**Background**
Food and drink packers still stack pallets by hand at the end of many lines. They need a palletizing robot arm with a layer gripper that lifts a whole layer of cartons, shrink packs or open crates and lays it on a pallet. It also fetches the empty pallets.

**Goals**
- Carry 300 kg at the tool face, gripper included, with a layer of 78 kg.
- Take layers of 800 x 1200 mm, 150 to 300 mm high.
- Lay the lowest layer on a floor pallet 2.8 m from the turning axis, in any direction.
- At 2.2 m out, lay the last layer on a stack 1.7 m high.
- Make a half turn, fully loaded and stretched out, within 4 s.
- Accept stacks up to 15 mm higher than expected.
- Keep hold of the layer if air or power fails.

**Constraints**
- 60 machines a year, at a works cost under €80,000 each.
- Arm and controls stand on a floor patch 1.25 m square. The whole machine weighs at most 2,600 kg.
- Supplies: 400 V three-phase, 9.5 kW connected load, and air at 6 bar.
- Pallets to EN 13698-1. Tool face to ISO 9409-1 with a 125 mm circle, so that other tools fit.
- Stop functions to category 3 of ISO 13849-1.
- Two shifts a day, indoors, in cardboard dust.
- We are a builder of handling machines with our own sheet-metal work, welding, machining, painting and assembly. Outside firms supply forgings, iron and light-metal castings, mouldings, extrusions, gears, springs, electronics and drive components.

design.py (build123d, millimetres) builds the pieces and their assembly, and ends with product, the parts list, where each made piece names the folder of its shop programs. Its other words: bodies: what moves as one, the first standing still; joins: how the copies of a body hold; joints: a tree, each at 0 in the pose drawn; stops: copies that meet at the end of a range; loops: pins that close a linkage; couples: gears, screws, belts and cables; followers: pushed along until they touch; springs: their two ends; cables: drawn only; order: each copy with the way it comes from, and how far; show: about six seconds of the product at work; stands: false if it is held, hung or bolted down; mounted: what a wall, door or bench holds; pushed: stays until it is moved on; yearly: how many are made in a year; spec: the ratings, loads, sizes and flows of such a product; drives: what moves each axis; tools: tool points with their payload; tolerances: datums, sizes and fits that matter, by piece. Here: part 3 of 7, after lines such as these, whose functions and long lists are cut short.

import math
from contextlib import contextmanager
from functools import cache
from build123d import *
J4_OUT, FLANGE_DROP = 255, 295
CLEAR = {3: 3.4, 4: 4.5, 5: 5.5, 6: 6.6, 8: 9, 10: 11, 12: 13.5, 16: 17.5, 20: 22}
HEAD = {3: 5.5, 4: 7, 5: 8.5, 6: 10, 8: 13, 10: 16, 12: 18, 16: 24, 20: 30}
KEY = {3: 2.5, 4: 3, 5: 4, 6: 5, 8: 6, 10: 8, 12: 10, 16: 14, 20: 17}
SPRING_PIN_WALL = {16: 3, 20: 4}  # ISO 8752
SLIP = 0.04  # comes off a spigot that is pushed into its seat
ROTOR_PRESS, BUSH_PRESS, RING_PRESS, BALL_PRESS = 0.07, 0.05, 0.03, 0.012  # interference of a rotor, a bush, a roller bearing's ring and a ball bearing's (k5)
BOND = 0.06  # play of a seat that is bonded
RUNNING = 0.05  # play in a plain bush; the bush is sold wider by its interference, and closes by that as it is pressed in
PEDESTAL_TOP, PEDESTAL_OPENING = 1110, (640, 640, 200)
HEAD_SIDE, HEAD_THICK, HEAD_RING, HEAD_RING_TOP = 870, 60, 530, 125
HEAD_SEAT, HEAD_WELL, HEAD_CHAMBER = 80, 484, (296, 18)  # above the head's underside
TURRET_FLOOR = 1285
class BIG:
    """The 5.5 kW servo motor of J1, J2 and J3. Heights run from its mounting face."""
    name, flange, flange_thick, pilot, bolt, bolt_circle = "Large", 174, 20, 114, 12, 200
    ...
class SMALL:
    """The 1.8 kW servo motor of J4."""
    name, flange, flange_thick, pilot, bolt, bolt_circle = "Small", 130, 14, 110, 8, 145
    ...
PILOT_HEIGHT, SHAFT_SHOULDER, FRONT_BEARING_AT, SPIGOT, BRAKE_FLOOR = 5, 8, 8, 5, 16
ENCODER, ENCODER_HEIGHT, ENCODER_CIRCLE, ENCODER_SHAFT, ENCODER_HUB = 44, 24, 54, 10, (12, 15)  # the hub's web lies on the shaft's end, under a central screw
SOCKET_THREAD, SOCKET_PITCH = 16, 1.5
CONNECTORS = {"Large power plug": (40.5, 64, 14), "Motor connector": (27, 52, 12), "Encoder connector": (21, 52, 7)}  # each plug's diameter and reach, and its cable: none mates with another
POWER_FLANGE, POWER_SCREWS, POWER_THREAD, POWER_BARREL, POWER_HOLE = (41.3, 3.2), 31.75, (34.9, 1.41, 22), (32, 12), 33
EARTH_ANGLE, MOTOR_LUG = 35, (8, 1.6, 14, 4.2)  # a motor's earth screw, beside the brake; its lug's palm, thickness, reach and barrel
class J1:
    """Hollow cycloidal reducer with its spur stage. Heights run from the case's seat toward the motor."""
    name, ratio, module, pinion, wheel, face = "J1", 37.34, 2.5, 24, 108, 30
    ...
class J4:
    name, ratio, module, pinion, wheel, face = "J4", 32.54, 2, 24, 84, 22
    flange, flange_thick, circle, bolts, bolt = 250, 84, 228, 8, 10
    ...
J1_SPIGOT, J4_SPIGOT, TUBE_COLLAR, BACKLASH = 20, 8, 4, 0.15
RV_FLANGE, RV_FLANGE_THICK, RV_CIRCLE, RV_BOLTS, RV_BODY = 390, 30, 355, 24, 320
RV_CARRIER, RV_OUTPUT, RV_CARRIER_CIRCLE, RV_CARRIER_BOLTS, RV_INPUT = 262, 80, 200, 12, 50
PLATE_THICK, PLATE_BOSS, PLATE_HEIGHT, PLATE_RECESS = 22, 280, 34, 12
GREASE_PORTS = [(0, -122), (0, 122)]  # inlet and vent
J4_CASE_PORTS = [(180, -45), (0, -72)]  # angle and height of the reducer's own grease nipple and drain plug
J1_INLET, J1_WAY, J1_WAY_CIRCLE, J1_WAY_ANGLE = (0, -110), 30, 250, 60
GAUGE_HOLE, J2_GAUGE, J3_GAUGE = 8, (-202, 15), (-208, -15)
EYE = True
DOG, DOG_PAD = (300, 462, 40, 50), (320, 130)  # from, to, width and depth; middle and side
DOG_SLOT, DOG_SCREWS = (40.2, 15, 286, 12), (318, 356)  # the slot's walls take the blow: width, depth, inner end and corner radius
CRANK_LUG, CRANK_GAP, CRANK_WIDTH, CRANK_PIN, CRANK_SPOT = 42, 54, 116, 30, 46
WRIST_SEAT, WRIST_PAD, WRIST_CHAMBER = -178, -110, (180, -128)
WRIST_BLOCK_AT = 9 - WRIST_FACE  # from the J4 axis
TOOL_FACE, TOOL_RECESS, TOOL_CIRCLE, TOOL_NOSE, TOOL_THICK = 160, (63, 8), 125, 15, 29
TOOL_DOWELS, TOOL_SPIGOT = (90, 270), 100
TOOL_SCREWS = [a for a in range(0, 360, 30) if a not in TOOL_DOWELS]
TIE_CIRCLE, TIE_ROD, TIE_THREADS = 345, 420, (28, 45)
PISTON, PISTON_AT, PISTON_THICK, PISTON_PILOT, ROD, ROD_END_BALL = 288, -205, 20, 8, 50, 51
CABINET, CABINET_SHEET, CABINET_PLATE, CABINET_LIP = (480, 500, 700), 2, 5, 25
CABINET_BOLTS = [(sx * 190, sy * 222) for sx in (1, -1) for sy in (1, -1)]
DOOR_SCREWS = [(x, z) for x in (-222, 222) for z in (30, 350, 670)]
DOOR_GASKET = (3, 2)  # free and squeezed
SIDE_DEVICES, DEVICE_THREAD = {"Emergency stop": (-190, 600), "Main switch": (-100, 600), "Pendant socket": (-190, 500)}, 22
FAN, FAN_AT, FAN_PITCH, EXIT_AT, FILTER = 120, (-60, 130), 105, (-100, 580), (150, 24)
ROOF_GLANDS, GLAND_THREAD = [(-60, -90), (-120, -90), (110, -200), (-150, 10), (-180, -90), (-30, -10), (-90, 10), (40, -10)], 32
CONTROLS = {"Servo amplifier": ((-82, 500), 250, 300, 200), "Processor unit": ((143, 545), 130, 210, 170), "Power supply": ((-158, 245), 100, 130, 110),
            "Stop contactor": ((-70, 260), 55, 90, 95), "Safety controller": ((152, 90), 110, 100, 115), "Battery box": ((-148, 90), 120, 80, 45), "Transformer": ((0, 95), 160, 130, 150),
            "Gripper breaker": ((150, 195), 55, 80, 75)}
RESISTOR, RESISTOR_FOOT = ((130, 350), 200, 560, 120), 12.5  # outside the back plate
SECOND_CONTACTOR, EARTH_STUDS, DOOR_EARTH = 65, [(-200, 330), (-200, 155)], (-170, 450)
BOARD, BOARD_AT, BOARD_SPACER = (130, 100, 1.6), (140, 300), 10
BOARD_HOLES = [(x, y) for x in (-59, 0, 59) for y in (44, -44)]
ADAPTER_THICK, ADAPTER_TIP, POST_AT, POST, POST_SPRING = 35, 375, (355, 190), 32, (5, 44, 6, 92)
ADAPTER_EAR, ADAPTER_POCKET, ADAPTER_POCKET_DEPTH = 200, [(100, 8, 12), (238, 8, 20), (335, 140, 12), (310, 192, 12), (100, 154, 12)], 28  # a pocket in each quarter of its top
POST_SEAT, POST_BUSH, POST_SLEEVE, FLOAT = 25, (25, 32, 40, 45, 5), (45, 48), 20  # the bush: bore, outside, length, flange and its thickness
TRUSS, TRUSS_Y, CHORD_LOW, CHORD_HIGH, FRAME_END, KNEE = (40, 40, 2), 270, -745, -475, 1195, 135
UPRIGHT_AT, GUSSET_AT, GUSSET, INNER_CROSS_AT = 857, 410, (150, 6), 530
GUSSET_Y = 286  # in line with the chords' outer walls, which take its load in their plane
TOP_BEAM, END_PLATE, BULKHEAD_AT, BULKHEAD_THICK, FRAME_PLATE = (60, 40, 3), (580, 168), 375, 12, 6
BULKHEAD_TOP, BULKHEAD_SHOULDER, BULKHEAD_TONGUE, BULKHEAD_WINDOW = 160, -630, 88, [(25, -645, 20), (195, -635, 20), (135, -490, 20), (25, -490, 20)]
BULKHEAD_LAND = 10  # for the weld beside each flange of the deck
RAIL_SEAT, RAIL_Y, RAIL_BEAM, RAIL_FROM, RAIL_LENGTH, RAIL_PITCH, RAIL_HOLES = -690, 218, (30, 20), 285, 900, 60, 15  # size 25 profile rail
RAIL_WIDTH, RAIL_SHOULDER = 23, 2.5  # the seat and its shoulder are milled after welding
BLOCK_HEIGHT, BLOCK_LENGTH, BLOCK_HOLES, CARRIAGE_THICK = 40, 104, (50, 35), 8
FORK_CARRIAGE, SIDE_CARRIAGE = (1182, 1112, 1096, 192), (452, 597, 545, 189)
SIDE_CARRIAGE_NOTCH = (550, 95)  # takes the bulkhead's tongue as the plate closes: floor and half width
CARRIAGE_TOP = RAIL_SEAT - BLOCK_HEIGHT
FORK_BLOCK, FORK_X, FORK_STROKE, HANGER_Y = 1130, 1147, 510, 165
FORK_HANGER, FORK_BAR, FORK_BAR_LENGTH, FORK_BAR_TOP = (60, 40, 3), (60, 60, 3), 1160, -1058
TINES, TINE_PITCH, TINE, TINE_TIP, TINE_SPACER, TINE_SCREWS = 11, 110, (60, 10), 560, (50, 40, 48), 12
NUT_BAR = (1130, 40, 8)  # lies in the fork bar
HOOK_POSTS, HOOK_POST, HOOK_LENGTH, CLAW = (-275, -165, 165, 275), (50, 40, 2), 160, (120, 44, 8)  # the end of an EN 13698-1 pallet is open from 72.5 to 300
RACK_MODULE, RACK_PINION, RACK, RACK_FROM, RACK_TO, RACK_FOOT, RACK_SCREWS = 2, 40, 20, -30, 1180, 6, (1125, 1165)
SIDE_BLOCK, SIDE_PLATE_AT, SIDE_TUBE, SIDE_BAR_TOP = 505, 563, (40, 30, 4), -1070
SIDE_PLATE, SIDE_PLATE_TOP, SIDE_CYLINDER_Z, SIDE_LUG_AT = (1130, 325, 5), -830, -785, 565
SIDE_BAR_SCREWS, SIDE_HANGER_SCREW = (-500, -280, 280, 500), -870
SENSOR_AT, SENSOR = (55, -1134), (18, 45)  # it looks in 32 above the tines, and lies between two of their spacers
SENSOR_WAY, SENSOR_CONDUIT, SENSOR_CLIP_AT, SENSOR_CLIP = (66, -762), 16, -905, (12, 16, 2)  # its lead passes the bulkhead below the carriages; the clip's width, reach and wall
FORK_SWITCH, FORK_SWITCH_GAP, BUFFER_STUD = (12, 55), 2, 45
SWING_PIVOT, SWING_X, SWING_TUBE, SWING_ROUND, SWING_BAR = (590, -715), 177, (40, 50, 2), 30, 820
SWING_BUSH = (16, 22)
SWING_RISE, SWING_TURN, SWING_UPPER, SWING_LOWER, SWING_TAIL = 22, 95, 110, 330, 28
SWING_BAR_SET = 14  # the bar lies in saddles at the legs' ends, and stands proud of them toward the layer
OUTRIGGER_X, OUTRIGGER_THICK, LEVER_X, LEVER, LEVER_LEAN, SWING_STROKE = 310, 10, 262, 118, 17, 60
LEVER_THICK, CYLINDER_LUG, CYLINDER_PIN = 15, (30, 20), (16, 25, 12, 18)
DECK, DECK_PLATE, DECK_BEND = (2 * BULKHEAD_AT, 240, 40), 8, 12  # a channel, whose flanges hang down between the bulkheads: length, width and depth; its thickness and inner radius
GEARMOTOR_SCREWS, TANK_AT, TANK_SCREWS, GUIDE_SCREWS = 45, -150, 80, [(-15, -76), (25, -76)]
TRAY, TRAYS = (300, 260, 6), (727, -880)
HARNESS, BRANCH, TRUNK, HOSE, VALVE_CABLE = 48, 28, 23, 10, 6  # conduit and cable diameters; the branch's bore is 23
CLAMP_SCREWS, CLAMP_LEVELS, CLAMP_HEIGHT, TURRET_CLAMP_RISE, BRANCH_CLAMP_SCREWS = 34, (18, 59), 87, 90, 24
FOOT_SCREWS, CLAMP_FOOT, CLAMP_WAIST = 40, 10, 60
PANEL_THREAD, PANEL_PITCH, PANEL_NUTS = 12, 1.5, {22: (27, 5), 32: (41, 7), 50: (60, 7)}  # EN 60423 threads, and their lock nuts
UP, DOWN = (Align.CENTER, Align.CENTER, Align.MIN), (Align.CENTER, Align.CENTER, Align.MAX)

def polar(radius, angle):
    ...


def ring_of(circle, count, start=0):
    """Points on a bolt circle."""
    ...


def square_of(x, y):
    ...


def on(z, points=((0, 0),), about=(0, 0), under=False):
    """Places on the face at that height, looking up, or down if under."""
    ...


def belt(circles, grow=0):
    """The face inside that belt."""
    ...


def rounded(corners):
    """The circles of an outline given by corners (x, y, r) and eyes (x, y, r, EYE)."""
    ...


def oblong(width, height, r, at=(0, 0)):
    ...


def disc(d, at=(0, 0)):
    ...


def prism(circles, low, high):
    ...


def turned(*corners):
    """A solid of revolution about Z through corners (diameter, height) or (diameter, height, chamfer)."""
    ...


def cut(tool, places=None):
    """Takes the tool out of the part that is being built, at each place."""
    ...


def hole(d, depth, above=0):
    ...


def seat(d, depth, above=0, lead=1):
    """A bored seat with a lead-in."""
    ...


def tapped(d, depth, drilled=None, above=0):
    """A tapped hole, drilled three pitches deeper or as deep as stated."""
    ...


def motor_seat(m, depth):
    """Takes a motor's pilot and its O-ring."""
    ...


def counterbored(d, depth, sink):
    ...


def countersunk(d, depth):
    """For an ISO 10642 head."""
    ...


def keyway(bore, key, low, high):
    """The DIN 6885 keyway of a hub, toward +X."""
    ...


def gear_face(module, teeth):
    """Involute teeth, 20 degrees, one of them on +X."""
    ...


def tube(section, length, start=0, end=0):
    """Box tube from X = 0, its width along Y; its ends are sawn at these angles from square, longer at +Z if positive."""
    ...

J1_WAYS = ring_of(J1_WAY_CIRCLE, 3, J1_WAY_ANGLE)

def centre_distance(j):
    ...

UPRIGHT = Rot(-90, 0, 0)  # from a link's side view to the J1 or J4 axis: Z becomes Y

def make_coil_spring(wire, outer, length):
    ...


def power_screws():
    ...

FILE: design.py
@cache
def make_brake_disc(m):
    hub = m.brake_bore + 14
    with BuildPart() as part:
        add(turned((m.brake_bore, 1), (hub, 1), (hub, 5), (m.brake_circle - 12, 5), (m.brake_circle - 12, 13), (hub, 13), (hub, 23), (m.brake_bore, 23)))
        cut(keyway(m.brake_bore, m.key, 0, 24))
    return part.part


@cache
def make_encoder_body():
    with BuildPart() as part:
        add(turned((14, 0), (ENCODER_CIRCLE + 8, 0), (ENCODER_CIRCLE + 8, 3), (ENCODER, 3), (ENCODER, ENCODER_HEIGHT, 1), (8, ENCODER_HEIGHT), (8, ENCODER_HEIGHT - 3),
                   (ENCODER - 5, ENCODER_HEIGHT - 3), (ENCODER - 5, 3), (14, 3)))
        cut(hole(CLEAR[3], 3), on(3, ring_of(ENCODER_CIRCLE, 2, 90)))
    return part.part


@cache
def make_encoder_disc():
    with BuildPart() as part:
        add(turned((ENCODER_SHAFT, 4), (18, 4), (18, 16), (ENCODER - 7, 16), (ENCODER - 7, 18), (8, 18), (8, ENCODER_HUB[1]), (CLEAR[4], ENCODER_HUB[1]), (CLEAR[4], ENCODER_HUB[0]),
                   (ENCODER_SHAFT, ENCODER_HUB[0])))
    return part.part


@cache
def make_connector(name):
    """A panel socket with its keyed plug."""
    d, end, cable = CONNECTORS[name]
    base, way = min(d, 24), cable + 0.5
    with BuildPart() as part:
        add(turned((9, -8), (SOCKET_THREAD, -8), (SOCKET_THREAD, 0), (base, 0), (base, 5), (d - 6, 5), (d - 6, 12), (d, 12, 1), (d, 28, 1), (d - 4, 28), (d - 4, 44), (cable + 5, end), (way, end), (way, 36), (9, 36)))
    return part.part


@cache
def make_power_socket():
    """Its flange bears on Z = 0."""
    (side, thick), (thread, _, height), (barrel, depth) = POWER_FLANGE, POWER_THREAD, POWER_BARREL
    with BuildPart() as part:
        add(plate(oblong(side, side, 4), thick, sized(power_screws(), 3.2)))
        add(turned((0, -depth), (barrel, -depth), (barrel, 0), (thread, 0), (thread, height, 0.5), (0, height)))
        cut(hole(thread - 4, height - 8), on(height))
        cut(hole(barrel - 10, 4), on(-depth, under=True))
    return part.part


@cache
def make_power_plug():
    """Drawn on its socket, with its coupling nut and cable clamp."""
    (d, end, cable), (thread, _, height) = CONNECTORS["Large power plug"], POWER_THREAD
    with BuildPart() as part:
        add(turned((thread, 7), (d, 7, 1), (d, 28, 1), (d - 6, 28), (d - 6, 50), (cable + 10, 54), (cable + 10, end, 1), (cable + 0.5, end), (cable + 0.5, 46), (0, 46),
                   (0, 9), (thread - 4.2, 9), (thread - 4.2, height), (thread, height)))
    return part.part


def gear_hub(m):
    return m.end + 14


@cache
def make_pinion(j, m):
    """Drawn on its motor's shaft."""
    tip = -SHAFT_SHOULDER - m.end_length
    with BuildPart() as part:
        with BuildSketch(Plane.XY.offset(tip)):
            add(gear_face(j.module, j.pinion))
        extrude(amount=j.face + 2)
        add(turned((0, tip), (gear_hub(m), tip), (gear_hub(m), -SHAFT_SHOULDER, 0.5), (0, -SHAFT_SHOULDER)))
        cut(seat(m.end, m.end_length, lead=0.5), on(-SHAFT_SHOULDER))
        cut(keyway(m.end, m.key, tip, 0))
    return part.part


@cache
def make_centre_wheel(j):
    """The reducer's sleeve bears on Z = 0."""
    with BuildPart() as part:
        with BuildSketch():
            add(gear_face(j.module, j.wheel))
        extrude(amount=j.face)
        cut(seat(j.wheel_bore, j.face), on(0, under=True))
        cut(hole(CLEAR[j.sleeve_bolt], j.face), on(j.face, ring_of(j.sleeve_circle, 6)))
    return part.part


@cache
def make_cable_tube(j):
    """Its collar bears on Z = 0."""
    outside, length = j.tube - BOND, j.tube_length
    with BuildPart() as part:
        add(turned((j.tube_bore, TUBE_COLLAR, 1), (j.tube + 6, TUBE_COLLAR, 0.5), (j.tube + 6, 0), (outside, 0), (outside, -length, 1), (j.tube_bore, -length, 1)))
    return part.part


@cache
def make_motor_plate():
    """It lies on the reducer's flange at Z = 0."""
    with BuildPart() as part:
        add(turned((0, 0), (RV_FLANGE, 0), (RV_FLANGE, PLATE_THICK), (PLATE_BOSS, PLATE_THICK), (PLATE_BOSS, PLATE_HEIGHT), (0, PLATE_HEIGHT)))
        cut(seat(RV_BODY, PLATE_RECESS), on(0, under=True))
        cut(motor_seat(BIG, PLATE_HEIGHT), on(PLATE_HEIGHT))
        cut(hole(CLEAR[12], PLATE_THICK), on(PLATE_THICK, ring_of(RV_CIRCLE, RV_BOLTS)))
        cut(hole(BIG.bolt, PLATE_HEIGHT), on(PLATE_HEIGHT, ring_of(BIG.bolt_circle, 4, 45)))
        cut(hole(8, PLATE_HEIGHT), on(PLATE_HEIGHT, GREASE_PORTS))
    return part.part


# ================================================================ reducers, as sold
def waist(d, z, grow=0):
    """Corners of the main bearings' raceway between a reducer's case and its carrier, rising."""
    return [(d + grow, z - 14 - grow / 4), (d + 20 + grow, z - 4 - grow / 4), (d + 20 + grow, z + 4 + grow / 4), (d + grow, z + 14 + grow / 4)]


RV_RING_GROOVE = (RV_FLANGE_THICK + 3, 4.7, 2.7)


@cache
def make_reducer_case():
    low, top, (ring, wide, deep) = 30 - RV_OUTPUT, RV_FLANGE_THICK + 10, RV_RING_GROOVE
    body = RV_BODY - SLIP
    with BuildPart() as part:
        add(turned((RV_CARRIER + 0.1, low), (body, low, 1), (body, 0), (RV_FLANGE, 0, 1), (RV_FLANGE, RV_FLANGE_THICK, 1), (body, RV_FLANGE_THICK), (body, ring), (RV_BODY - 2 * deep, ring),
                   (RV_BODY - 2 * deep, ring + wide), (body, ring + wide), (body, top, 0.5), (RV_CARRIER + 0.1, top), *waist(RV_CARRIER, 18, 0.1)[::-1], *waist(RV_CARRIER, -30, 0.1)[::-1]))
        cut(hole(CLEAR[12], RV_FLANGE_THICK), on(RV_FLANGE_THICK, ring_of(RV_CIRCLE, RV_BOLTS)))
    return part.part


RV_CARRIER_TOP = 36

@cache
def make_reducer_carrier():
    with BuildPart() as part:
        add(turned((RV_INPUT + 1, -RV_OUTPUT), (RV_CARRIER - SLIP, -RV_OUTPUT, 1), (RV_CARRIER - SLIP, 25 - RV_OUTPUT), (RV_CARRIER, 26 - RV_OUTPUT), *waist(RV_CARRIER, -30), *waist(RV_CARRIER, 18),
                   (RV_CARRIER, RV_CARRIER_TOP), (RV_INPUT + 1, RV_CARRIER_TOP)))
        cut(counterbored(16, RV_CARRIER_TOP + RV_OUTPUT, 17), on(RV_CARRIER_TOP, ring_of(RV_CARRIER_CIRCLE, RV_CARRIER_BOLTS, 15)))
    return part.part


@cache
def make_reducer_input():
    tip = -SHAFT_SHOULDER - BIG.end_length
    with BuildPart() as part:
        add(turned((BIG.end, tip), (RV_INPUT, tip, 1), (RV_INPUT, -SHAFT_SHOULDER, 1), (BIG.end, -SHAFT_SHOULDER, 0.5)))
        cut(keyway(BIG.end, BIG.key, tip, 0))
    return part.part


J1_CARRIER_FACE = TURRET_FLOOR - PEDESTAL_TOP - HEAD_SEAT + 5
J1_WHEEL_FACE = TURRET_FLOOR - (PEDESTAL_TOP + SHAFT_SHOULDER + BIG.end_length - 1)
J4_WHEEL_FACE = WRIST_PAD - SHAFT_SHOULDER - SMALL.end_length + 1 - WRIST_SEAT
J4_OUTPUT = FLANGE_DROP - TOOL_THICK + WRIST_SEAT


def hollow_levels(j):
    """From the case's seat toward the motor: the carrier's screwed face, its other end, and the sleeve's face."""
    return (J1_CARRIER_FACE, -J1_SPIGOT + 4, J1_WHEEL_FACE) if j is J1 else (-J4_OUTPUT, J4_SPIGOT - 2, J4_WHEEL_FACE)


def j4_case_ports():
    return [Rot(0, 0, angle) * Pos(J4.flange / 2, 0, z) * Rot(0, 90, 0) for angle, z in J4_CASE_PORTS]


@cache
def make_hollow_case(j):
    inside, body = j.carrier + 0.1, j.body - SLIP
    with BuildPart() as part:
        if j is J1:
            add(turned((inside, 3.9 - J1_SPIGOT), (j.sleeve_bore, 3.9 - J1_SPIGOT), (j.sleeve_bore, -J1_SPIGOT), (body, -J1_SPIGOT, 1), (body, 0), (j.flange, 0, 1), (j.flange, j.flange_thick, 1), (body, j.flange_thick), (body, 82, 1), (inside, 82),
                       *waist(j.carrier, 60, 0.1)[::-1], *waist(j.carrier, 5, 0.1)[::-1]))
            cut(hole(CLEAR[j.bolt], j.flange_thick), on(j.flange_thick, ring_of(j.circle, j.bolts, 7.5)))
            cut(hole(J1_WAY, 5), on(-J1_SPIGOT, J1_WAYS, under=True))
        else:
            add(turned((inside, -j.flange_thick), (j.flange, -j.flange_thick, 2), (j.flange, 0, 1), (body, 0), (body, J4_SPIGOT, 0.5), (inside - 20, J4_SPIGOT),
                       *waist(j.carrier - 20, -20, 0.1)[::-1], (inside - 20, -50.05), (inside, -60.05)))
            cut(counterbored(j.bolt, j.flange_thick, 24), on(-j.flange_thick, ring_of(j.circle, j.bolts, 22.5), under=True))
            cut(hole(8, (j.flange - j.carrier) / 2 + 12), j4_case_ports())
    return part.part


@cache
def make_hollow_carrier(j):
    face, other, _ = hollow_levels(j)
    inside, bolts = j.sleeve + 0.1, [polar(j.carrier_circle / 2, a) for a in j.carrier_angles]
    with BuildPart() as part:
        if j is J1:
            add(turned((inside, other), (j.carrier, other), *waist(j.carrier, 5), *waist(j.carrier, 60), (j.carrier, 85), (j.carrier - SLIP, 86), (j.carrier - SLIP, face, 1), (inside, face), *waist(j.sleeve, 40, 0.1)[::-1]))
            cut(hole(j.carrier_bolt, 40), on(face, bolts))
            cut(hole(40, 6), on(face, [(centre_distance(j), 0)]))
            cut(hole(J1_WAY, face - other), on(face, J1_WAYS))
            cut(make_ring(J1_WAY_CIRCLE - J1_WAY - 10, J1_WAY_CIRCLE + J1_WAY + 10, 6), on(other))
        else:
            add(turned((TOOL_SPIGOT, face), (j.carrier, face, 0.5), (j.carrier, -60), (j.carrier - 20, -50), *waist(j.carrier - 20, -20), (j.carrier - 20, other), (inside, other),
                       *waist(j.sleeve, -30, 0.1)[::-1], (inside, face + 5), (TOOL_SPIGOT, face + 5)))
            cut(hole(j.carrier_bolt, 20), on(face, bolts, under=True))
    return part.part


@cache
def make_hollow_sleeve(j):
    face, (low, ring) = hollow_levels(j)[2], (4 - J1_SPIGOT, 40) if j is J1 else (-70, -30)
    with BuildPart() as part:
        add(turned((j.sleeve_bore, low), (j.sleeve, low), *waist(j.sleeve, ring), (j.sleeve, face), (j.wheel_bore - SLIP, face), (j.wheel_bore - SLIP, face + 8, 0.5), (j.sleeve_bore, face + 8)))
        cut(hole(j.sleeve_bolt, 20), on(face, ring_of(j.sleeve_circle, 6)))
    return part.part


# ================================================================ standard parts
@cache
def make_cap_screw(d, length):
    with BuildPart() as part:
        add(turned((0, -length), (d, -length, min(0.6, 0.12 * d)), (d, 0), (HEAD[d], 0), (HEAD[d], d, 0.09 * d), (0, d)))
        with BuildSketch(Plane.XY.offset(d)):
            RegularPolygon(KEY[d] / 2, 6, major_radius=False)
        extrude(amount=-0.55 * d, mode=Mode.SUBTRACT)
    return part.part


@cache
def make_sunk_screw(d, length):
    with BuildPart() as part:
        add(turned((0, -length), (d, -length, 0.1 * d), (d, -0.62 * d), (2.24 * d, 0), (0, 0)))
        with BuildSketch():
            RegularPolygon(round(0.63 * d) / 2, 6, major_radius=False)
        extrude(amount=-0.4 * d, mode=Mode.SUBTRACT)
    return part.part


@cache
def make_shoulder_screw(d, length, thread, thread_length):
    """ISO 7379; its shoulder bears on Z = 0."""
    with BuildPart() as part:
        add(turned((0, -thread_length), (thread, -thread_length, 0.6), (thread, 0), (d - RUNNING, 0), (d - RUNNING, length), (1.5 * d + 1, length), (1.5 * d + 1, length + 0.7 * d, 0.8), (0, length + 0.7 * d)))
        with BuildSketch(Plane.XY.offset(length + 0.7 * d)):
            RegularPolygon(d / 4, 6, major_radius=False)
        extrude(amount=-0.4 * d, mode=Mode.SUBTRACT)
    return part.part


@cache
def make_nut(d, flats, height):
    with BuildPart() as part:
        with BuildSketch():
            RegularPolygon(flats / 2, 6, major_radius=False)
            Circle(d / 2, mode=Mode.SUBTRACT)
        extrude(amount=height)
    return part.part


@cache
def make_lock_nut(d, outside, height):
    """DIN 981, with four slots."""
    with BuildPart() as part:
        add(turned((d, 0), (outside - 6, 0), (outside, 2), (outside, height), (d, height)))
        with PolarLocations(outside / 2, 4):
            Box(5, 6, height, align=UP, mode=Mode.SUBTRACT)
    return part.part


@cache
def make_ring(bore, outside, height):
    with BuildPart() as part:
        add(turned((bore, 0), (outside, 0), (outside, height), (bore, height)))
    return part.part


def make_bush(bore, outside, length):
    """As sold, before it is pressed in."""
    return make_ring(bore + BUSH_PRESS, outside + BUSH_PRESS, length)


@cache
def make_flanged_bush(bore, outside, length, flange, thick):
    """As sold, before it is pressed in."""
    bore, outside = bore + BUSH_PRESS, outside + BUSH_PRESS
    with BuildPart() as part:
        add(turned((bore, -length), (outside, -length, 0.3), (outside, 0), (flange, 0), (flange, thick), (bore, thick, 0.5)))
    return part.part


@cache
def make_spring_pin(d, length):
    """ISO 8752, as it sits in its holes."""
    bore = d - 2 * SPRING_PIN_WALL[d]
    with BuildPart() as part:
        add(turned((bore, 0), (d + 0.04, 0, 1), (d + 0.04, length, 1), (bore, length)))
        Box(d, 2, length, align=(Align.MIN, Align.CENTER, Align.MIN), mode=Mode.SUBTRACT)
    return part.part


@cache
def make_dowel(d, length):
    with BuildPart() as part:
        add(turned((0, 0), (d, 0, 1), (d, length, 1), (0, length)))
    return part.part


@cache
def make_diamond_pin():
    """Relieved toward the round dowel, so that it only clocks the tool."""
    with BuildPart() as part:
        add(turned((0, 0), (9.97, 0, 1), (9.97, 20), (10.015, 20), (10.015, 30, 0.5), (0, 30)))
        with BuildSketch():
            Rectangle(12, 12)
            Polygon((7.5, 0), (0, 3.75), (-7.5, 0), (0, -3.75), align=None, mode=Mode.SUBTRACT)
        extrude(amount=20, mode=Mode.SUBTRACT)
    return part.part


@cache
def make_tube_plug(width, height, wall, corner):
    """The tube ends at Z = 0. The ribs, which stand 0.5 proud and fold over in the tube, are drawn as a plain shank"""
    outline = disc(width) if 2 * corner == width else oblong(width, height, corner)
    with BuildPart() as part:
        add(prism(outline, 0, 3))
        add(prism([(x, y, r - wall + 0.04) for x, y, r in outline], -12, 0))
        cut(prism([(x, y, r - wall - 2) for x, y, r in outline], -12, 0))
    return part.part


@cache
def make_earth_lug():
    with BuildPart() as part:
        add(prism([(0, 0, 5), (11, 0, 3)], 0, 1.5))
        with Locations((14, 0, 3.5)):
            Cylinder(3.25, 12, rotation=(0, 90, 0))
        cut(hole(5.3, 1.5), on(1.5))
    return part.part


@cache
def make_motor_earth_lug():
    palm, thick, reach, barrel = MOTOR_LUG
    with BuildPart() as part:
        add(prism([(0, 0, palm / 2), (reach - 7, 0, barrel / 2 - 0.4)], 0, thick))
        with Locations((reach - 4, 0, barrel / 2 + 0.1)):
            Cylinder(barrel / 2, 8, rotation=(0, 90, 0))
        cut(hole(4.3, thick), on(thick))
    return part.part


@cache
def make_tie_rod():
    with BuildPart() as part:
        Cylinder(8, TIE_ROD, align=DOWN)
    return part.part


@cache
def make_ball_bearing(bore, outside, width, outer, tight=0):
    """The balls are drawn as a ring that belongs to the inner race."""
    pitch, ball = (bore + outside) / 4, 0.15 * (outside - bore)
    with BuildPart() as part:
        if outer:
            add(turned((2 * pitch + 1.2 * ball, 0), (outside + tight, 0, 0.5), (outside + tight, width, 0.5), (2 * pitch + 1.2 * ball, width)))
        else:
            add(turned((bore, 0, 0.5), (2 * pitch - 1.2 * ball, 0), (2 * pitch - 1.2 * ball, width), (bore, width, 0.5)))
        with Locations((0, 0, width / 2)):
            Torus(pitch, ball + 0.03 * outer, mode=Mode.SUBTRACT if outer else Mode.ADD)
    return part.part


# By bore: corner radii of the inner and outer ring, roller, rollers, raceway angle, roller angle, apex, and from there to the roller
TAPER_ROLLERS = {30: (1, 1, 7.5, 16, 13.856, 11.927, -100.123, 111.295), 50: (1.5, 1.5, 9.4, 20, 15.996, 14.12, -127.99, 143.474), 70: (2, 1.5, 12.9, 20, 15.996, 14.144, -179.922, 199.5),
                 180: (2.5, 2, 16.5, 36, 17.75, 16.5, -341.4, 378.1)}


@cache
def make_taper_bearing(bore, outside, total, inner_width, outer_width, outer):
    """The outer ring's back lies on Z = 0; cage and rollers belong to the inner ring."""
    inner_corner, outer_corner, roller, count, angle, lean, apex, reach = TAPER_ROLLERS[bore]
    half = math.radians(angle - lean)
    low, high, long = total - 0.87 * inner_width, total - 0.19 * inner_width, 0.68 * inner_width
    r_low, r_high = [(z - apex) * math.tan(math.radians(lean) - half) + 0.05 for z in (low, high)]
    cage, flare = (bore + outside) / 4 + 0.2 * roller, 0.41 * inner_width * math.tan(math.radians(lean))
    with BuildPart() as ring:
        if outer:
            Cylinder((outside + RING_PRESS) / 2, outer_width, align=UP)
            fillet(ring.edges().filter_by(GeomType.CIRCLE).sort_by(Axis.Z)[0], outer_corner)
            Cone(*[0.04 + (z - apex) * math.tan(math.radians(angle)) for z in (0, outer_width)], outer_width, align=UP, mode=Mode.SUBTRACT)
        else:
            with Locations((0, 0, (low + high) / 2)):
                Cone(cage - flare, cage + flare, 0.82 * inner_width)
                Cone(cage - flare - 0.12 * roller, cage + flare - 0.12 * roller, 0.82 * inner_width, mode=Mode.SUBTRACT)
            with Locations(*[Rot(0, 0, 360 * k / count) * Pos(0, 0, apex) * Rot(0, lean, 0) * Pos(0, 0, reach) for k in range(count)]):
                Cone((reach - long / 2) * math.tan(half), (reach + long / 2) * math.tan(half), long)
            with BuildSketch(Plane.XZ):
                Polygon((bore / 2, total - inner_width), (r_low + 0.12 * roller, total - inner_width), (r_low + 0.12 * roller, low), (r_low, low), (r_high, high),
                        (r_high + 0.35 * roller, high), (r_high + 0.35 * roller, total), (bore / 2, total), align=None)
            revolve(axis=Axis.Z)
            fillet(ring.edges().filter_by(GeomType.CIRCLE).group_by(Axis.Z)[-1].sort_by(SortBy.RADIUS)[0], inner_corner)
    return ring.part


@cache
def make_shaft_seal(shaft, outside, width):
    """Its air side lies on Z = 0."""
    with BuildPart() as part:
        add(turned((shaft + 2, 0), (outside, 0, 0.4), (outside, width, 0.4), (outside - 4, width), (outside - 4, 2), (shaft + 6, 2), (shaft + 5, width - 1), (shaft + 2, width - 1), (shaft - 0.1, width - 2.5), (shaft + 2, width - 4)))
    return part.part


@cache
def make_o_ring(bore, cord):
    with BuildPart() as part:
        Torus((bore + cord) / 2, cord / 2)
    return part.part


@cache
def make_grease_nipple(thread):
    with BuildPart() as part:
        with BuildSketch():
            RegularPolygon(4.5, 6, major_radius=False)
        extrude(amount=3)
        add(turned((0, -6), (thread, -6), (thread, 0), (4.5, 3), (4.5, 6), (6.5, 7.5), (6.5, 9), (4, 10.5), (0, 10.5)))
    return part.part


@cache
def make_vent_plug(thread):
    """Its valve lets air and spent grease out, and nothing in."""
    with BuildPart() as part:
        with BuildSketch():
            RegularPolygon(5, 6, major_radius=False)
        extrude(amount=5)
        add(turned((0, -6), (thread, -6), (thread, 0), (7, 5), (7, 7), (9.5, 7), (9.5, 10, 1), (0, 10)))
    return part.part


@cache
def make_drain_plug():
    with BuildPart() as part:
        add(turned((0, -8), (8, -8, 0.6), (8, 0), (12, 0), (12, 3, 0.4), (0, 3)))
        with BuildSketch(Plane.XY.offset(3)):
            RegularPolygon(2, 6, major_radius=False)
        extrude(amount=-4, mode=Mode.SUBTRACT)
    return part.part


@cache
def make_rod_end():
    """Its eye turns about Y."""
    with BuildPart() as part:
        add(UPRIGHT * turned((0, -12.5), (70, -12.5, 3), (70, 12.5, 3), (0, 12.5)))
        add(turned((0, -110), (30, -110, 2), (30, -45), (24, -30), (0, -30)))
        Sphere(ROD_END_BALL / 2 + 0.03, rotation=(90, 0, 0), mode=Mode.SUBTRACT)
    return part.part


@cache
def make_rod_end_ball():
    """Its extended bush keeps it between the crank's lugs."""
    with BuildPart() as part:
        Sphere(ROD_END_BALL / 2, rotation=(90, 0, 0))
        Cylinder(CRANK_PIN / 2 + 3, ROD_END_BALL, rotation=(90, 0, 0))
        Cylinder(CRANK_PIN / 2 + 0.01, ROD_END_BALL, rotation=(90, 0, 0), mode=Mode.SUBTRACT)
    return part.part


@cache
def make_limit_switch():
    height = TURRET_FLOOR + DOG_SLOT[1] - DOG[3] - 4 - PEDESTAL_TOP - HEAD_THICK
    with BuildPart() as part:
        add(turned((0, -18), (16, -18), (16, 0), (36, 0), (36, height, 2), (0, height)))
    return part.part


@cache
def make_conduit_clamp(footed=False, rise=0):
    """Holds the harness and its branch, which run along X. It is screwed down through its body, or through a foot."""
    screw, top = FOOT_SCREWS if footed else CLAMP_SCREWS, CLAMP_HEIGHT + rise
    with BuildPart() as part:
        with BuildSketch():
            RectangleRounded(28, 2 * screw + 20, 6)
        extrude(amount=CLAMP_FOOT if footed else top)
        if footed:
            Box(28, CLAMP_WAIST, top, align=UP)
        for z, d in zip(CLAMP_LEVELS, (BRANCH, HARNESS)):
            cut(hole(d + 1, 40), [Pos(20, 0, z + rise) * Rot(0, 90, 0)])
        cut(hole(CLEAR[8], top), on(top, [(0, -screw), (0, screw)]))
    return part.part


def clip_centre():
    """The conduit's place in its clip."""
    _, reach, wall = SENSOR_CLIP
    return reach, 0, SENSOR_CONDUIT / 2 + wall


@cache
def make_conduit_clip():
    """Its screw stands on Z, and the conduit runs along Y."""
    width, reach, wall = SENSOR_CLIP
    with BuildPart() as part:
        add(prism(oblong(reach + width / 2, width, 2, ((reach - width / 2) / 2, 0)), 0, wall + 1))
        with Locations(clip_centre()):
            Cylinder(SENSOR_CONDUIT / 2 + wall, width, rotation=(90, 0, 0))
            Cylinder(SENSOR_CONDUIT / 2 + 0.1, width, rotation=(90, 0, 0), mode=Mode.SUBTRACT)
        cut(hole(5.3, wall + 1), on(wall + 1))
    return part.part


BRANCH_CLAMP_LEVEL, BRANCH_CLAMP_HEIGHT = 70, 88


@cache
def make_branch_clamp():
    with BuildPart() as part:
        with BuildSketch():
            RectangleRounded(2 * BRANCH_CLAMP_SCREWS + 16, 26, 6)
        extrude(amount=BRANCH_CLAMP_HEIGHT)
        cut(hole(BRANCH + 1, 40), [Pos(0, 20, BRANCH_CLAMP_LEVEL) * UPRIGHT])
        cut(hole(CLEAR[6], BRANCH_CLAMP_HEIGHT), on(BRANCH_CLAMP_HEIGHT, [(-BRANCH_CLAMP_SCREWS, 0), (BRANCH_CLAMP_SCREWS, 0)]))
    return part.part


def elbow_level(thread):
    return 0.5 * thread + 12


@cache
def make_conduit_elbow(thread, conduit):
    """The conduit leaves toward +X."""
    level, body = elbow_level(thread), thread + 8
    with BuildPart() as part:
        add(turned((0, -PANEL_THREAD), (thread, -PANEL_THREAD), (thread, 0), (body + 4, 0), (body + 4, 5), (body, 5), (body, level + body / 2 + 2, body / 5), (0, level + body / 2 + 2)))
        add(Pos(0, 0, level) * Rot(0, 90, 0) * turned((0, 0), (body - 4, 0), (body - 4, 0.9 * thread), (body, 0.9 * thread), (body, 1.5 * thread, 2), (0, 1.5 * thread)))
        cut(hole(thread - 4, level + conduit / 2 + 2), on(level + conduit / 2 + 2))  # the contact insert fills the threaded neck
        cut(hole(conduit + 2, 1.5 * thread), [Pos(1.5 * thread, 0, level) * Rot(0, 90, 0)])
    return part.part


# ================================================================ controller
WIDE, DEEP, HIGH = CABINET
BACK_INSIDE = DEEP / 2 - CABINET_PLATE


def unit_holes(width, height):
    return [(0, way * (height / 2 - 8)) for way in (1, -1)] if width < 135 else square_of(width / 2 - 20, height / 2 - 8)


def control_spots():
    """Each unit's middle on the back plate."""
    spots = [(name, at) for name, (at, *_) in CONTROLS.items()]
    x, z = CONTROLS["Stop contactor"][0]
    return spots + [("Stop contactor", (x + SECOND_CONTACTOR, z))]


FAN_SCREWS = square_of(FAN_PITCH / 2, FAN_PITCH / 2)


def air_holes(at):
    """The opening behind a filter, and its screw holes."""
    return [(*at, FAN - 6), *sized(FAN_SCREWS, CLEAR[4], at)]


@cache
def make_cabinet_shell():
    """The roof and the side by which the air leaves, folded from one sheet."""
    t = CABINET_SHEET
    with BuildPart() as part:
        with BuildSketch(Plane.XZ):
            add(belt(rounded([(-WIDE / 2, CABINET_PLATE, 0), (WIDE / 2, CABINET_PLATE, 0), (WIDE / 2, HIGH, 0), (-WIDE / 2, HIGH, 2 * t)])))
            add(belt(rounded([(t - WIDE / 2, 0, 0), (WIDE, 0, 0), (WIDE, HIGH - t, 0), (t - WIDE / 2, HIGH - t, t)])), mode=Mode.SUBTRACT)
        extrude(amount=DEEP / 2, both=True)
        with BuildSketch(Plane.YZ.offset(-WIDE / 2)):
            for y, z, d in air_holes(EXIT_AT):
                with Locations((y, z)):
                    Circle(d / 2)
        extrude(amount=t, mode=Mode.SUBTRACT)
        cut(hole(GLAND_THREAD + 0.5, t), on(HIGH, ROOF_GLANDS))
    return part.part


def make_cabinet_side():
    height = HIGH - CABINET_SHEET - CABINET_PLATE
    return plate(oblong(DEEP, height, 0, (0, CABINET_PLATE + height / 2)), CABINET_SHEET, air_holes(FAN_AT) + sized(SIDE_DEVICES.values(), DEVICE_THREAD + 0.5))


@cache
def make_cabinet_floor():
    with BuildPart() as part:
        Box(WIDE, DEEP, CABINET_PLATE, align=UP)
        cut(hole(CLEAR[8], CABINET_PLATE), on(CABINET_PLATE, CABINET_BOLTS))
    return part.part


def cabinet_panel():
    t = CABINET_SHEET
    return belt(rounded([(t - WIDE / 2, CABINET_PLATE, 0), (WIDE / 2 - t, CABINET_PLATE, 0), (WIDE / 2 - t, HIGH - t, 0), (t - WIDE / 2, HIGH - t, t)]))


@cache
def make_cabinet_back():
    with BuildPart() as part:
        extrude(cabinet_panel(), CABINET_PLATE)
        for name, at in control_spots():
            cut(hole(5, CABINET_PLATE), on(CABINET_PLATE, unit_holes(*CONTROLS[name][1:3]), at))
        cut(hole(5, CABINET_PLATE), on(CABINET_PLATE, unit_holes(*RESISTOR[1:3]), RESISTOR[0]))
        cut(hole(5, CABINET_PLATE), on(CABINET_PLATE, EARTH_STUDS))
        cut(hole(3, CABINET_PLATE), on(CABINET_PLATE, BOARD_HOLES, BOARD_AT))
    return part.part


DOOR_OUTLINE, DOOR_OPENING = oblong(WIDE - 4, HIGH - 8, 6, (0, HIGH / 2)), oblong(WIDE - 2 * CABINET_LIP - 4, HIGH - 40, 10, (0, HIGH / 2))


@cache
def make_cabinet_front():
    with BuildPart() as part:
        extrude(cabinet_panel(), CABINET_PLATE)
        cut(prism(DOOR_OPENING, 0, CABINET_PLATE))
        cut(hole(5, CABINET_PLATE), on(CABINET_PLATE, DOOR_SCREWS))
    return part.part


@cache
def make_cabinet_door():
    with BuildPart() as part:
        extrude(belt(DOOR_OUTLINE), CABINET_SHEET)
        cut(hole(CLEAR[5], CABINET_SHEET), on(CABINET_SHEET, [*DOOR_SCREWS, DOOR_EARTH]))
    return part.part


@cache
def make_door_gasket():
    with BuildPart() as part:
        add(plate(DOOR_OUTLINE, DOOR_GASKET[0], sized(DOOR_SCREWS, CLEAR[5])))
        cut(prism(DOOR_OPENING, 0, DOOR_GASKET[0]))
    return part.part


@cache
def make_air_filter():
    """A louvred housing; the mat inside it is not drawn"""
    side, depth = FILTER
    with BuildPart() as part:
        with BuildSketch():
            RectangleRounded(side, side, 8)
        extrude(amount=depth)
        cut(hole(FAN - 2, depth - 4), on(0, under=True))
        with Locations(*[Pos(0, y, depth - 2) * Rot(30, 0, 0) for y in range(-42, 43, 12)]):
            Box(84, 7, 12, mode=Mode.SUBTRACT)
        cut(counterbored(4, depth, depth - 4), on(depth, FAN_SCREWS))
    return part.part


@cache
def make_unit(width, height, depth):
    """A housed unit on its mounting flange, with a row of terminals and cooling slots."""
    with BuildPart() as part:
        Box(width, height, 3, align=UP)
        with BuildSketch():
            RectangleRounded(width, height - 32, 3)
        extrude(amount=depth - 10)
        with Locations((0, 28 - height / 2, depth - 10)):
            Box(width - 14, 14, 10, align=UP)
        with Locations((0, 8, depth - 10)):
            with GridLocations(12, 1, int(width // 16), 1):
                Box(4, height / 2 - 26, 4, mode=Mode.SUBTRACT)
        cut(hole(CLEAR[5], 3), on(3, unit_holes(width, height)))
    return part.part


@cache
def make_resistor():
    """It stands off the wall on four feet."""
    _, width, height, depth = RESISTOR
    with BuildPart() as part:
        with Locations(*unit_holes(width, height)):
            Cylinder(8, RESISTOR_FOOT, align=UP)
        with Locations((0, 0, RESISTOR_FOOT)):
            add(make_unit(width, height, depth - RESISTOR_FOOT))
        cut(hole(CLEAR[5], RESISTOR_FOOT), on(RESISTOR_FOOT, unit_holes(width, height)))
    return part.part


@cache
def make_brake_board():
    with BuildPart() as part:
        Box(*BOARD, align=UP)
        cut(hole(3.2, BOARD[2]), on(BOARD[2], BOARD_HOLES))
    return part.part


@cache
def make_board_spacer():
    with BuildPart() as part:
        with BuildSketch():
            RegularPolygon(2.75, 6, major_radius=False)
        extrude(amount=BOARD_SPACER)
        Cylinder(1.5, 5, align=DOWN)
        cut(hole(3, 7), on(BOARD_SPACER))
    return part.part


@cache
def make_fan():
    with BuildPart() as part:
        with BuildSketch():
            RectangleRounded(FAN, FAN, 7)
        extrude(amount=38)
        cut(turned((50, 0), (FAN - 6, 0), (FAN - 6, 38), (50, 38)))
        with PolarLocations(0, 4, 22.5):
            Box(3, FAN - 2, 3, align=UP)
        with Locations(*[Rot(0, 0, 72 * k) * Pos(39, 0, 21) * Rot(40, 0, 0) for k in range(5)]):
            Box(31, 26, 1.5)
        cut(hole(4, 12), on(0, FAN_SCREWS, under=True))
    return part.part


@cache
def make_panel_device(kind):
    face = {"stop": [(30, 0), (30, 10), (22, 10), (22, 20), (40, 20), (40, 28, 4), (0, 30)], "switch": [(64, 0), (64, 8, 2), (44, 8), (44, 22, 2), (0, 22)], "socket": [(30, 0), (30, 4), (25, 4), (25, 18), (18, 18), (18, 6), (0, 6)]}[kind]
    with BuildPart() as part:
        add(turned((0, -45), (19, -45), (19, -PANEL_THREAD), (DEVICE_THREAD, -PANEL_THREAD), (DEVICE_THREAD, 0), *face))
        if kind == "switch":
            with Locations((0, 0, 22)):
                Box(12, 56, 14, align=UP)
    return part.part


@cache
def make_gland():
    """Its rubber insert, which grips each cable, is not drawn"""
    with BuildPart() as part:
        add(turned((26, -PANEL_THREAD), (GLAND_THREAD, -PANEL_THREAD), (GLAND_THREAD, 0), (40, 0), (40, 6), (36, 6), (36, 12), (40, 12), (40, 28, 5), (26, 28)))
    return part.part


# ================================================================ gripper frame
def plate(outline, thick, holes=()):
    """A flat piece with round holes (x, y, d)."""
    with BuildPart() as part:
        with BuildSketch():
            add(belt(outline))
            for x, y, d in holes:
                with Locations((x, y)):
                    Circle(d / 2, mode=Mode.SUBTRACT)
        extrude(amount=thick)
    return part.part


def sized(points, d, about=(0, 0)):
    return [(about[0] + x, about[1] + y, d) for x, y in points]


ADAPTER = [corner for sx, sy in ((1, -1), (1, 1), (-1, 1), (-1, -1))
           for corner in [(sx * ADAPTER_TIP, sy * ADAPTER_EAR, 34, EYE), (sx * 235, 0, 150) if sx * sy < 0 else (0, sy * 150, 900)]]


def make_post_spring():
    return make_coil_spring(*POST_SPRING[:2], POST_ROOM)


def adapter_pockets():
    return [rounded([(sx * x, sy * y, r) for x, y, r in ADAPTER_POCKET][::sx * sy]) for sx in (1, -1) for sy in (1, -1)]


@cache
def make_adapter_plate():
    """The tool flange bears on Z = 0."""
    with BuildPart() as part:
        extrude(belt(rounded(ADAPTER)), -ADAPTER_THICK)
        cut(hole(TOOL_RECESS[0], ADAPTER_THICK))
        for pocket in adapter_pockets():
            cut(prism(pocket, -ADAPTER_POCKET_DEPTH, 0))
        cut(hole(CLEAR[10], ADAPTER_THICK), on(0, [polar(TOOL_CIRCLE / 2, a) for a in TOOL_SCREWS]))
        cut(turned((0, 0), (10, 0), (10, -20.5), (0, -23.5)), on(0, [polar(TOOL_CIRCLE / 2, a) for a in TOOL_DOWELS]))  # blind, so that the pins are captive
        cut(hole(CLEAR[12], ADAPTER_THICK), on(0, square_of(*POST_AT)))
        cut(seat(POST, POST_SEAT), on(-ADAPTER_THICK, square_of(*POST_AT), under=True))
        cut(hole(GAUGE_HOLE, ADAPTER_THICK), on(0, [(0, WRIST_BLOCK_AT)]))
    return part.part


HALF = TRUSS[0] / 2
BEAM_TOP = CHORD_HIGH + HALF + TOP_BEAM[1]
SLEEVE_TOP = BEAM_TOP + (POST_SLEEVE[1] - TOP_BEAM[1]) / 2
POST_ROOM = -FLANGE_DROP - ADAPTER_THICK - SLEEVE_TOP - POST_BUSH[4]
POST_LENGTH = POST_SEAT + POST_ROOM + POST_BUSH[4] + POST_SLEEVE[1]
KNEE_X, KNEE_Z, UPRIGHT_LENGTH = FRAME_END - HALF - KNEE, CHORD_HIGH - KNEE, CHORD_HIGH - CHORD_LOW - 2 * HALF
CROSS_Z = RAIL_SEAT - RAIL_SHOULDER + RAIL_BEAM[1] + HALF
PITCH_RADIUS = RACK_MODULE * RACK_PINION / 2
RACK_LOW = CARRIAGE_TOP + RACK_FOOT
RACK_BACK = PITCH_RADIUS - RACK_MODULE + RACK
# Sawn tubes: section, length, angles of the two ends
TUBES = {"Low chord": (TRUSS, 2 * FRAME_END), "High chord": (TRUSS, 2 * KNEE_X, 22.5, 22.5), "Knee brace": (TRUSS, KNEE * math.sqrt(2), 22.5, 22.5),
         "End post": (TRUSS, KNEE_Z - CHORD_LOW - HALF, 0, 22.5), "Upright": (TRUSS, UPRIGHT_LENGTH), "Cross tube": (TRUSS, 2 * (TRUSS_Y - HALF)), "Inner cross tube": (TRUSS, 2 * GUSSET_Y - GUSSET[1]),
         "Top beam": (TOP_BEAM, 2 * (TRUSS_Y + HALF)), "Fork hanger": (FORK_HANGER, CARRIAGE_TOP - CARRIAGE_THICK - FORK_BAR_TOP), "Fork bar": (FORK_BAR, FORK_BAR_LENGTH),
         "Hook post": (HOOK_POST, HOOK_LENGTH), "Side hanger": (SIDE_TUBE, CARRIAGE_TOP - CARRIAGE_THICK - SIDE_BAR_TOP), "Side bar": (SIDE_TUBE, 1080),
         "Swing arm": (SWING_TUBE, SWING_UPPER + SWING_TAIL, 0, SWING_TURN / 2), "Swing leg": (SWING_TUBE, SWING_LOWER, SWING_TURN / 2, 0)}
TINE_YS = [TINE_PITCH * (k - (TINES - 1) / 2) for k in range(TINES)]


@cache
def make_tube(name):
    section, length, *ends = TUBES[name]
    width, height, wall = section
    across = lambda x, z=0: [Pos(x, width / 2, z) * UPRIGHT]
    with BuildPart() as part:
        add(tube(section, length, *ends))
        if name == "Top beam":
            cut(hole(POST_SLEEVE[0] + 0.2, height), on(height / 2, [(length / 2 + way * POST_AT[1], 0) for way in (1, -1)]))
        if name == "Fork bar":
            cut(hole(CLEAR[8], wall), on(-height / 2, [(length / 2 + y, way * TINE_SCREWS) for y in TINE_YS for way in (1, -1)], under=True))
        if name == "Side bar":
            cut(hole(4, wall), on(height / 2, [(length / 2 + y, 0) for y in SIDE_BAR_SCREWS]))
        if name == "Side hanger":
            cut(hole(4, wall), on(height / 2, [(SIDE_HANGER_SCREW - SIDE_BAR_TOP, 0)]))
            cut(hole(5, width), across(SENSOR_CLIP_AT - SIDE_BAR_TOP))
        if name == "Swing arm":
            cut(hole(SWING_ROUND + 0.1, width), across(SWING_TAIL))
        if name == "Swing leg":
            cut(hole(SWING_ROUND + 0.1, width), across(SWING_LOWER, -SWING_BAR_SET))
    return part.part


@cache
def make_post():
    """Its top bears on Z = 0, in the adapter; its shoulder ends the frame's rise."""
    shoulder, journal = FLOAT - POST_SEAT - POST_ROOM, POST_BUSH[0] - RUNNING
    with BuildPart() as part:
        add(turned((0, 0), (POST - SLIP, 0, 1), (POST - SLIP, shoulder, 0.5), (journal, shoulder), (journal, -POST_LENGTH, 2), (0, -POST_LENGTH)))
        cut(tapped(12, 38), on(0) + on(-POST_LENGTH, under=True))
    return part.part


@cache
def make_post_sleeve():
    with BuildPart() as part:
        Cylinder(POST_SLEEVE[0] / 2, POST_SLEEVE[1], align=DOWN)
        cut(seat(POST_BUSH[1], POST_SLEEVE[1], lead=0.5))
    return part.part


@cache
def make_gusset():
    """Its step, toward +X, carries the inner cross tube."""
    (width, thick), half = GUSSET, UPRIGHT_LENGTH / 2
    end, step = INNER_CROSS_AT + HALF + 5 - GUSSET_AT, CROSS_Z + HALF + 5 - (CHORD_LOW + CHORD_HIGH) / 2
    with BuildPart() as part:
        add(prism(rounded([(-width / 2, -half, 0), (end, -half, 0), (end, step, 5), (width / 2, step, 10), (width / 2, half, 0), (-width / 2, half, 0)]), -thick / 2, thick / 2))
        with BuildSketch(Plane.XY.offset(-GUSSET[1])):
            with Locations((0, 35)):
                SlotOverall(110, 76, rotation=90)
        extrude(amount=2 * GUSSET[1], mode=Mode.SUBTRACT)
    return part.part


RACK_Y = RACK / 2 - RACK_BACK
FORK_BUFFERS, BUFFER_HEIGHT = [(way * HANGER_Y, CHORD_LOW - 7) for way in (1, -1)], FRAME_END - FORK_X - FORK_HANGER[0] / 2
FORK_SWITCH_AT = (-230, RACK_Y - RACK_MODULE)  # in the deck, looking down on the rack, whose end passes under it


@cache
def make_end_plate():
    """The rack goes in through its window."""
    with BuildPart() as part:
        add(plate(oblong(*END_PLATE, 3, (0, CHORD_LOW - HALF + END_PLATE[1] / 2)), FRAME_PLATE, sized(FORK_BUFFERS, 6)))
        cut(prism(oblong(RACK + 8, RACK + 8, 3, (RACK_Y, RACK_LOW + RACK / 2)), 0, FRAME_PLATE))
    return part.part

@cache
def make_bulkhead():
    """The rails and their blocks pass under its lower edge, beside the tongue that holds the side cylinder and takes the deck's flanges."""
    inner, outer, foot, edge, low = TRUSS_Y - HALF - 2, GUSSET_Y - GUSSET[1] / 2, CHORD_LOW + HALF, RAIL_SEAT - RAIL_SHOULDER, SIDE_CYLINDER_Z - 38
    wing, under = DECK[1] / 2 + BULKHEAD_LAND, CARRIAGE_TOP + 2
    side = [(45, low, 10), (BULKHEAD_TONGUE, SENSOR_WAY[1] - 15, 20), (BULKHEAD_TONGUE, under, 8), (wing, under, 3), (wing, edge, 10), (inner, edge, 2), (inner, foot, 0), (outer, foot, 0), (outer, BULKHEAD_SHOULDER, 0),
            (BULKHEAD_TOP, CHORD_HIGH + HALF, 0)]
    holes = [(0, SIDE_CYLINDER_Z, 35.5), *sized(square_of(19, 19), CLEAR[6], (0, SIDE_CYLINDER_Z)), *[(way * SENSOR_WAY[0], SENSOR_WAY[1], SENSOR_CONDUIT + 1) for way in (1, -1)]]
    with BuildPart() as part:
        add(plate(rounded(side + [(-x, z, r) for x, z, r in side[::-1]]), BULKHEAD_THICK, holes))
        for way in (1, -1):
            cut(prism(rounded([(way * x, z, r) for x, z, r in BULKHEAD_WINDOW][::way]), 0, BULKHEAD_THICK))
            cut(prism(oblong(RACK + 12, RACK + 12, 6, (way * RACK_Y, RACK_LOW + RACK / 2)), 0, BULKHEAD_THICK))
            cut(prism(oblong(RAIL_BEAM[0] + 0.4, 2 * RAIL_BEAM[1], 0, (way * RAIL_Y, edge)), 0, BULKHEAD_THICK))
    return part.part


RAIL_SCREWS = [RAIL_LENGTH / 2 + RAIL_PITCH * (k - (RAIL_HOLES - 1) / 2) for k in range(RAIL_HOLES)]
BEAM_FROM = RAIL_FROM - 5


@cache
def make_rail_beam():
    """The rail lies under Z = 0, against the shoulder."""
    length, (width, height) = FRAME_END - BEAM_FROM, RAIL_BEAM
    with BuildPart() as part:
        with Locations((0, 0, -RAIL_SHOULDER)):
            Box(length, width, height, align=(Align.MIN, Align.CENTER, Align.MIN))
        with Locations((0, RAIL_WIDTH / 2, 0)):
            Box(length, width, RAIL_SHOULDER, align=(Align.MIN, Align.MAX, Align.MAX), mode=Mode.SUBTRACT)
        cut(hole(6, height), on(0, [(RAIL_FROM - BEAM_FROM + x, 0) for x in RAIL_SCREWS], under=True))
    return part.part


def deck_holes():
    both = lambda points: [(way * x, way * y) for x, y in points for way in (1, -1)]
    return [(0, 0, 46), (-250, 0, 60), (270, 0, 60), *sized(square_of(GEARMOTOR_SCREWS, 22), CLEAR[8]), *sized(both(GUIDE_SCREWS), 6), *sized(both([FORK_SWITCH_AT]), FORK_SWITCH[0]),
            *sized(both([(0, TANK_SCREWS)]), CLEAR[8], (TANK_AT, 0))]


@cache
def make_deck():
    """The underside of its web lies on Z = 0."""
    (length, width, depth), t = DECK, DECK_PLATE
    arch = lambda half, low, top, r: belt(rounded([(-half, low, 0), (half, low, 0), (half, top, r), (-half, top, r)]))
    with BuildPart() as part:
        with BuildSketch(Plane.YZ):
            add(arch(width / 2, t - depth, t, DECK_BEND + t))
            add(arch(width / 2 - t, -depth, 0, DECK_BEND), mode=Mode.SUBTRACT)
        extrude(amount=length / 2, both=True)
        for x, y, d in deck_holes():
            cut(hole(d, t), on(t, [(x, y)]))
    return part.part


# On the trays: which tray, middle, width, height, depth
GRIPPER_UNITS = {"Valve terminal": (1, (-60, -50), 160, 120, 95), "Filter regulator": (1, (90, -60), 60, 110, 150), "Pressure switch": (1, (-80, 75), 60, 90, 50), "Dump valve": (1, (60, 70), 70, 110, 110),
                 "I/O box": (0, (70, -40), 130, 150, 80), "Motor starter": (0, (-90, -40), 90, 150, 75)}


TRAY_EARTH = (-90, 85)  # bonds the frame to the inverter's protective earth


@cache
def make_tray(which):
    holes = [hole for tray, at, w, h, _ in GRIPPER_UNITS.values() if tray == which for hole in sized(unit_holes(w, h), 5, at)]
    return plate(oblong(*TRAY[:2], 10), TRAY[2], holes + [(*TRAY_EARTH, 5)] * (which == 0))


@cache
def make_outrigger():
    """X runs outward from the gripper's middle."""
    root, (x, z), low, top = TRUSS_Y + HALF, SWING_PIVOT, CHORD_LOW - HALF, CHORD_HIGH + HALF
    with BuildPart() as part:
        add(plate(rounded([(root, low, 0), (x + 35, low, 15), (x + 35, -625, 15), (root + 35, top, 15), (root, top, 0)]), OUTRIGGER_THICK, [(x, z, SWING_BUSH[1])]))
        cut(prism(rounded([(root + 26, low + 28, 12), (x - 38, low + 28, 12), (x - 5, -640, 12), (root + 26, top - 32, 12)]), 0, OUTRIGGER_THICK))
    return part.part


LEVER_TIP = (SWING_PIVOT[0] - LEVER * math.sin(math.radians(LEVER_LEAN)), SWING_PIVOT[1] + LEVER * math.cos(math.radians(LEVER_LEAN)))
SWING_CYLINDER, LEVER_FACE = LEVER_TIP[0] - TRUSS_Y, LEVER_THICK / 2 - LEVER_X


@cache
def make_cylinder_lug():
    """It stands between the two chords."""
    width, thick = CYLINDER_LUG
    return plate(oblong(width, UPRIGHT_LENGTH, 0, (0, UPRIGHT_LENGTH / 2)), thick, [(0, LEVER_TIP[1] - CHORD_LOW - HALF, CYLINDER_PIN[2])])


@cache
def make_swing_lever():
    return plate([(0, 0, 30), (LEVER, 0, 18)], LEVER_THICK, [(0, 0, SWING_ROUND + 0.3), (LEVER, 0, CYLINDER_PIN[2])])


SWING_SHAFT = 2 * (OUTRIGGER_X - OUTRIGGER_THICK / 2 - 2.5)


@cache
def make_swing_shaft():
    with BuildPart() as part:
        Cylinder(SWING_ROUND / 2, SWING_SHAFT)
        cut(tapped(12, 24), on(SWING_SHAFT / 2) + on(-SWING_SHAFT / 2, under=True))
    return part.part


@cache
def make_swing_bar():
    with BuildPart() as part:
        Cylinder(SWING_ROUND / 2, SWING_BAR)
        Cylinder(SWING_ROUND / 2 - 2, SWING_BAR, mode=Mode.SUBTRACT)
    return part.part


# ================================================================ forks and side plates
def block_screws(x):
    return [(x + a, way * RAIL_Y + b) for way in (1, -1) for a, b in square_of(BLOCK_HOLES[0] / 2, BLOCK_HOLES[1] / 2)]


CARRIAGE_WIDTH = 2 * RAIL_Y + 52


def carriage_outline(edge, middle, ear, step, notch=None):
    half = [(edge, CARRIAGE_WIDTH / 2, 6), (ear, CARRIAGE_WIDTH / 2, 6), (ear, step, 3), (middle, step, 3)]
    if notch:
        half = [(*notch, 6), (edge, notch[1], 6)] + half
    corners = half + [(x, -y, r) for x, y, r in half[::-1]]
    return rounded(corners if edge > middle else corners[::-1])


@cache
def make_fork_carriage():
    return plate(carriage_outline(*FORK_CARRIAGE), CARRIAGE_THICK, sized(block_screws(FORK_BLOCK), CLEAR[6]) + sized([(x, RACK_Y) for x in RACK_SCREWS], CLEAR[8]))


@cache
def make_side_carriage():
    return plate(carriage_outline(*SIDE_CARRIAGE, SIDE_CARRIAGE_NOTCH), CARRIAGE_THICK, sized(block_screws(SIDE_BLOCK), CLEAR[6]))


@cache
def make_rod_lug():
    top = CARRIAGE_TOP - CARRIAGE_THICK
    return plate(rounded([(0, SIDE_CYLINDER_Z, 20, EYE), (45, top, 0), (-45, top, 0)]), CARRIAGE_THICK, [(0, SIDE_CYLINDER_Z, CLEAR[12])])


@cache
def make_claw():
    return plate(rounded([(-CLAW[0], -8, 4), (-60, -CLAW[1] / 2, 20), (0, -CLAW[1] / 2, 3), (0, CLAW[1] / 2, 3), (-60, CLAW[1] / 2, 20), (-CLAW[0], 8, 4)]), CLAW[2])


TINE_ROOT, TINE_BEVEL = FORK_X + FORK_BAR[0] / 2, 58


@cache
def make_tine():
    """Its top lies on Z = 0, and its tip is bevelled to slide under the load."""
    width, thick = TINE
    with BuildPart() as part:
        with BuildSketch(Plane.XZ):
            Polygon((TINE_TIP, -thick), (TINE_ROOT, -thick), (TINE_ROOT, 0), (TINE_TIP + thick * math.tan(math.radians(TINE_BEVEL)), 0), align=None)
        extrude(amount=width / 2, both=True)
        cut(countersunk(8, thick), on(-thick, [(FORK_X + way * TINE_SCREWS, 0) for way in (1, -1)], under=True))
    return part.part


@cache
def make_nut_bar():
    with BuildPart() as part:
        Box(*NUT_BAR, align=UP)
        cut(hole(8, NUT_BAR[2]), on(NUT_BAR[2], [(y, way * TINE_SCREWS) for y in TINE_YS for way in (1, -1)]))
    return part.part


@cache
def make_tine_spacer():
    with BuildPart() as part:
        Box(*TINE_SPACER, align=UP)
        cut(hole(CLEAR[8], TINE_SPACER[2]), on(TINE_SPACER[2], [(-TINE_SCREWS, 0), (TINE_SCREWS, 0)]))
    return part.part


SIDE_PLATE_SCREWS = [(y, SIDE_BAR_TOP - SIDE_TUBE[0] / 2) for y in SIDE_BAR_SCREWS] + [(way * HANGER_Y, SIDE_HANGER_SCREW) for way in (1, -1)]


@cache
def make_side_plate():
    width, height, thick = SIDE_PLATE
    with BuildPart() as part:
        add(plate(oblong(width, height, 6, (0, SIDE_PLATE_TOP - height / 2)), thick, [(*SENSOR_AT, SENSOR[0])]))
        cut(countersunk(4, thick), on(thick, SIDE_PLATE_SCREWS))
    return part.part
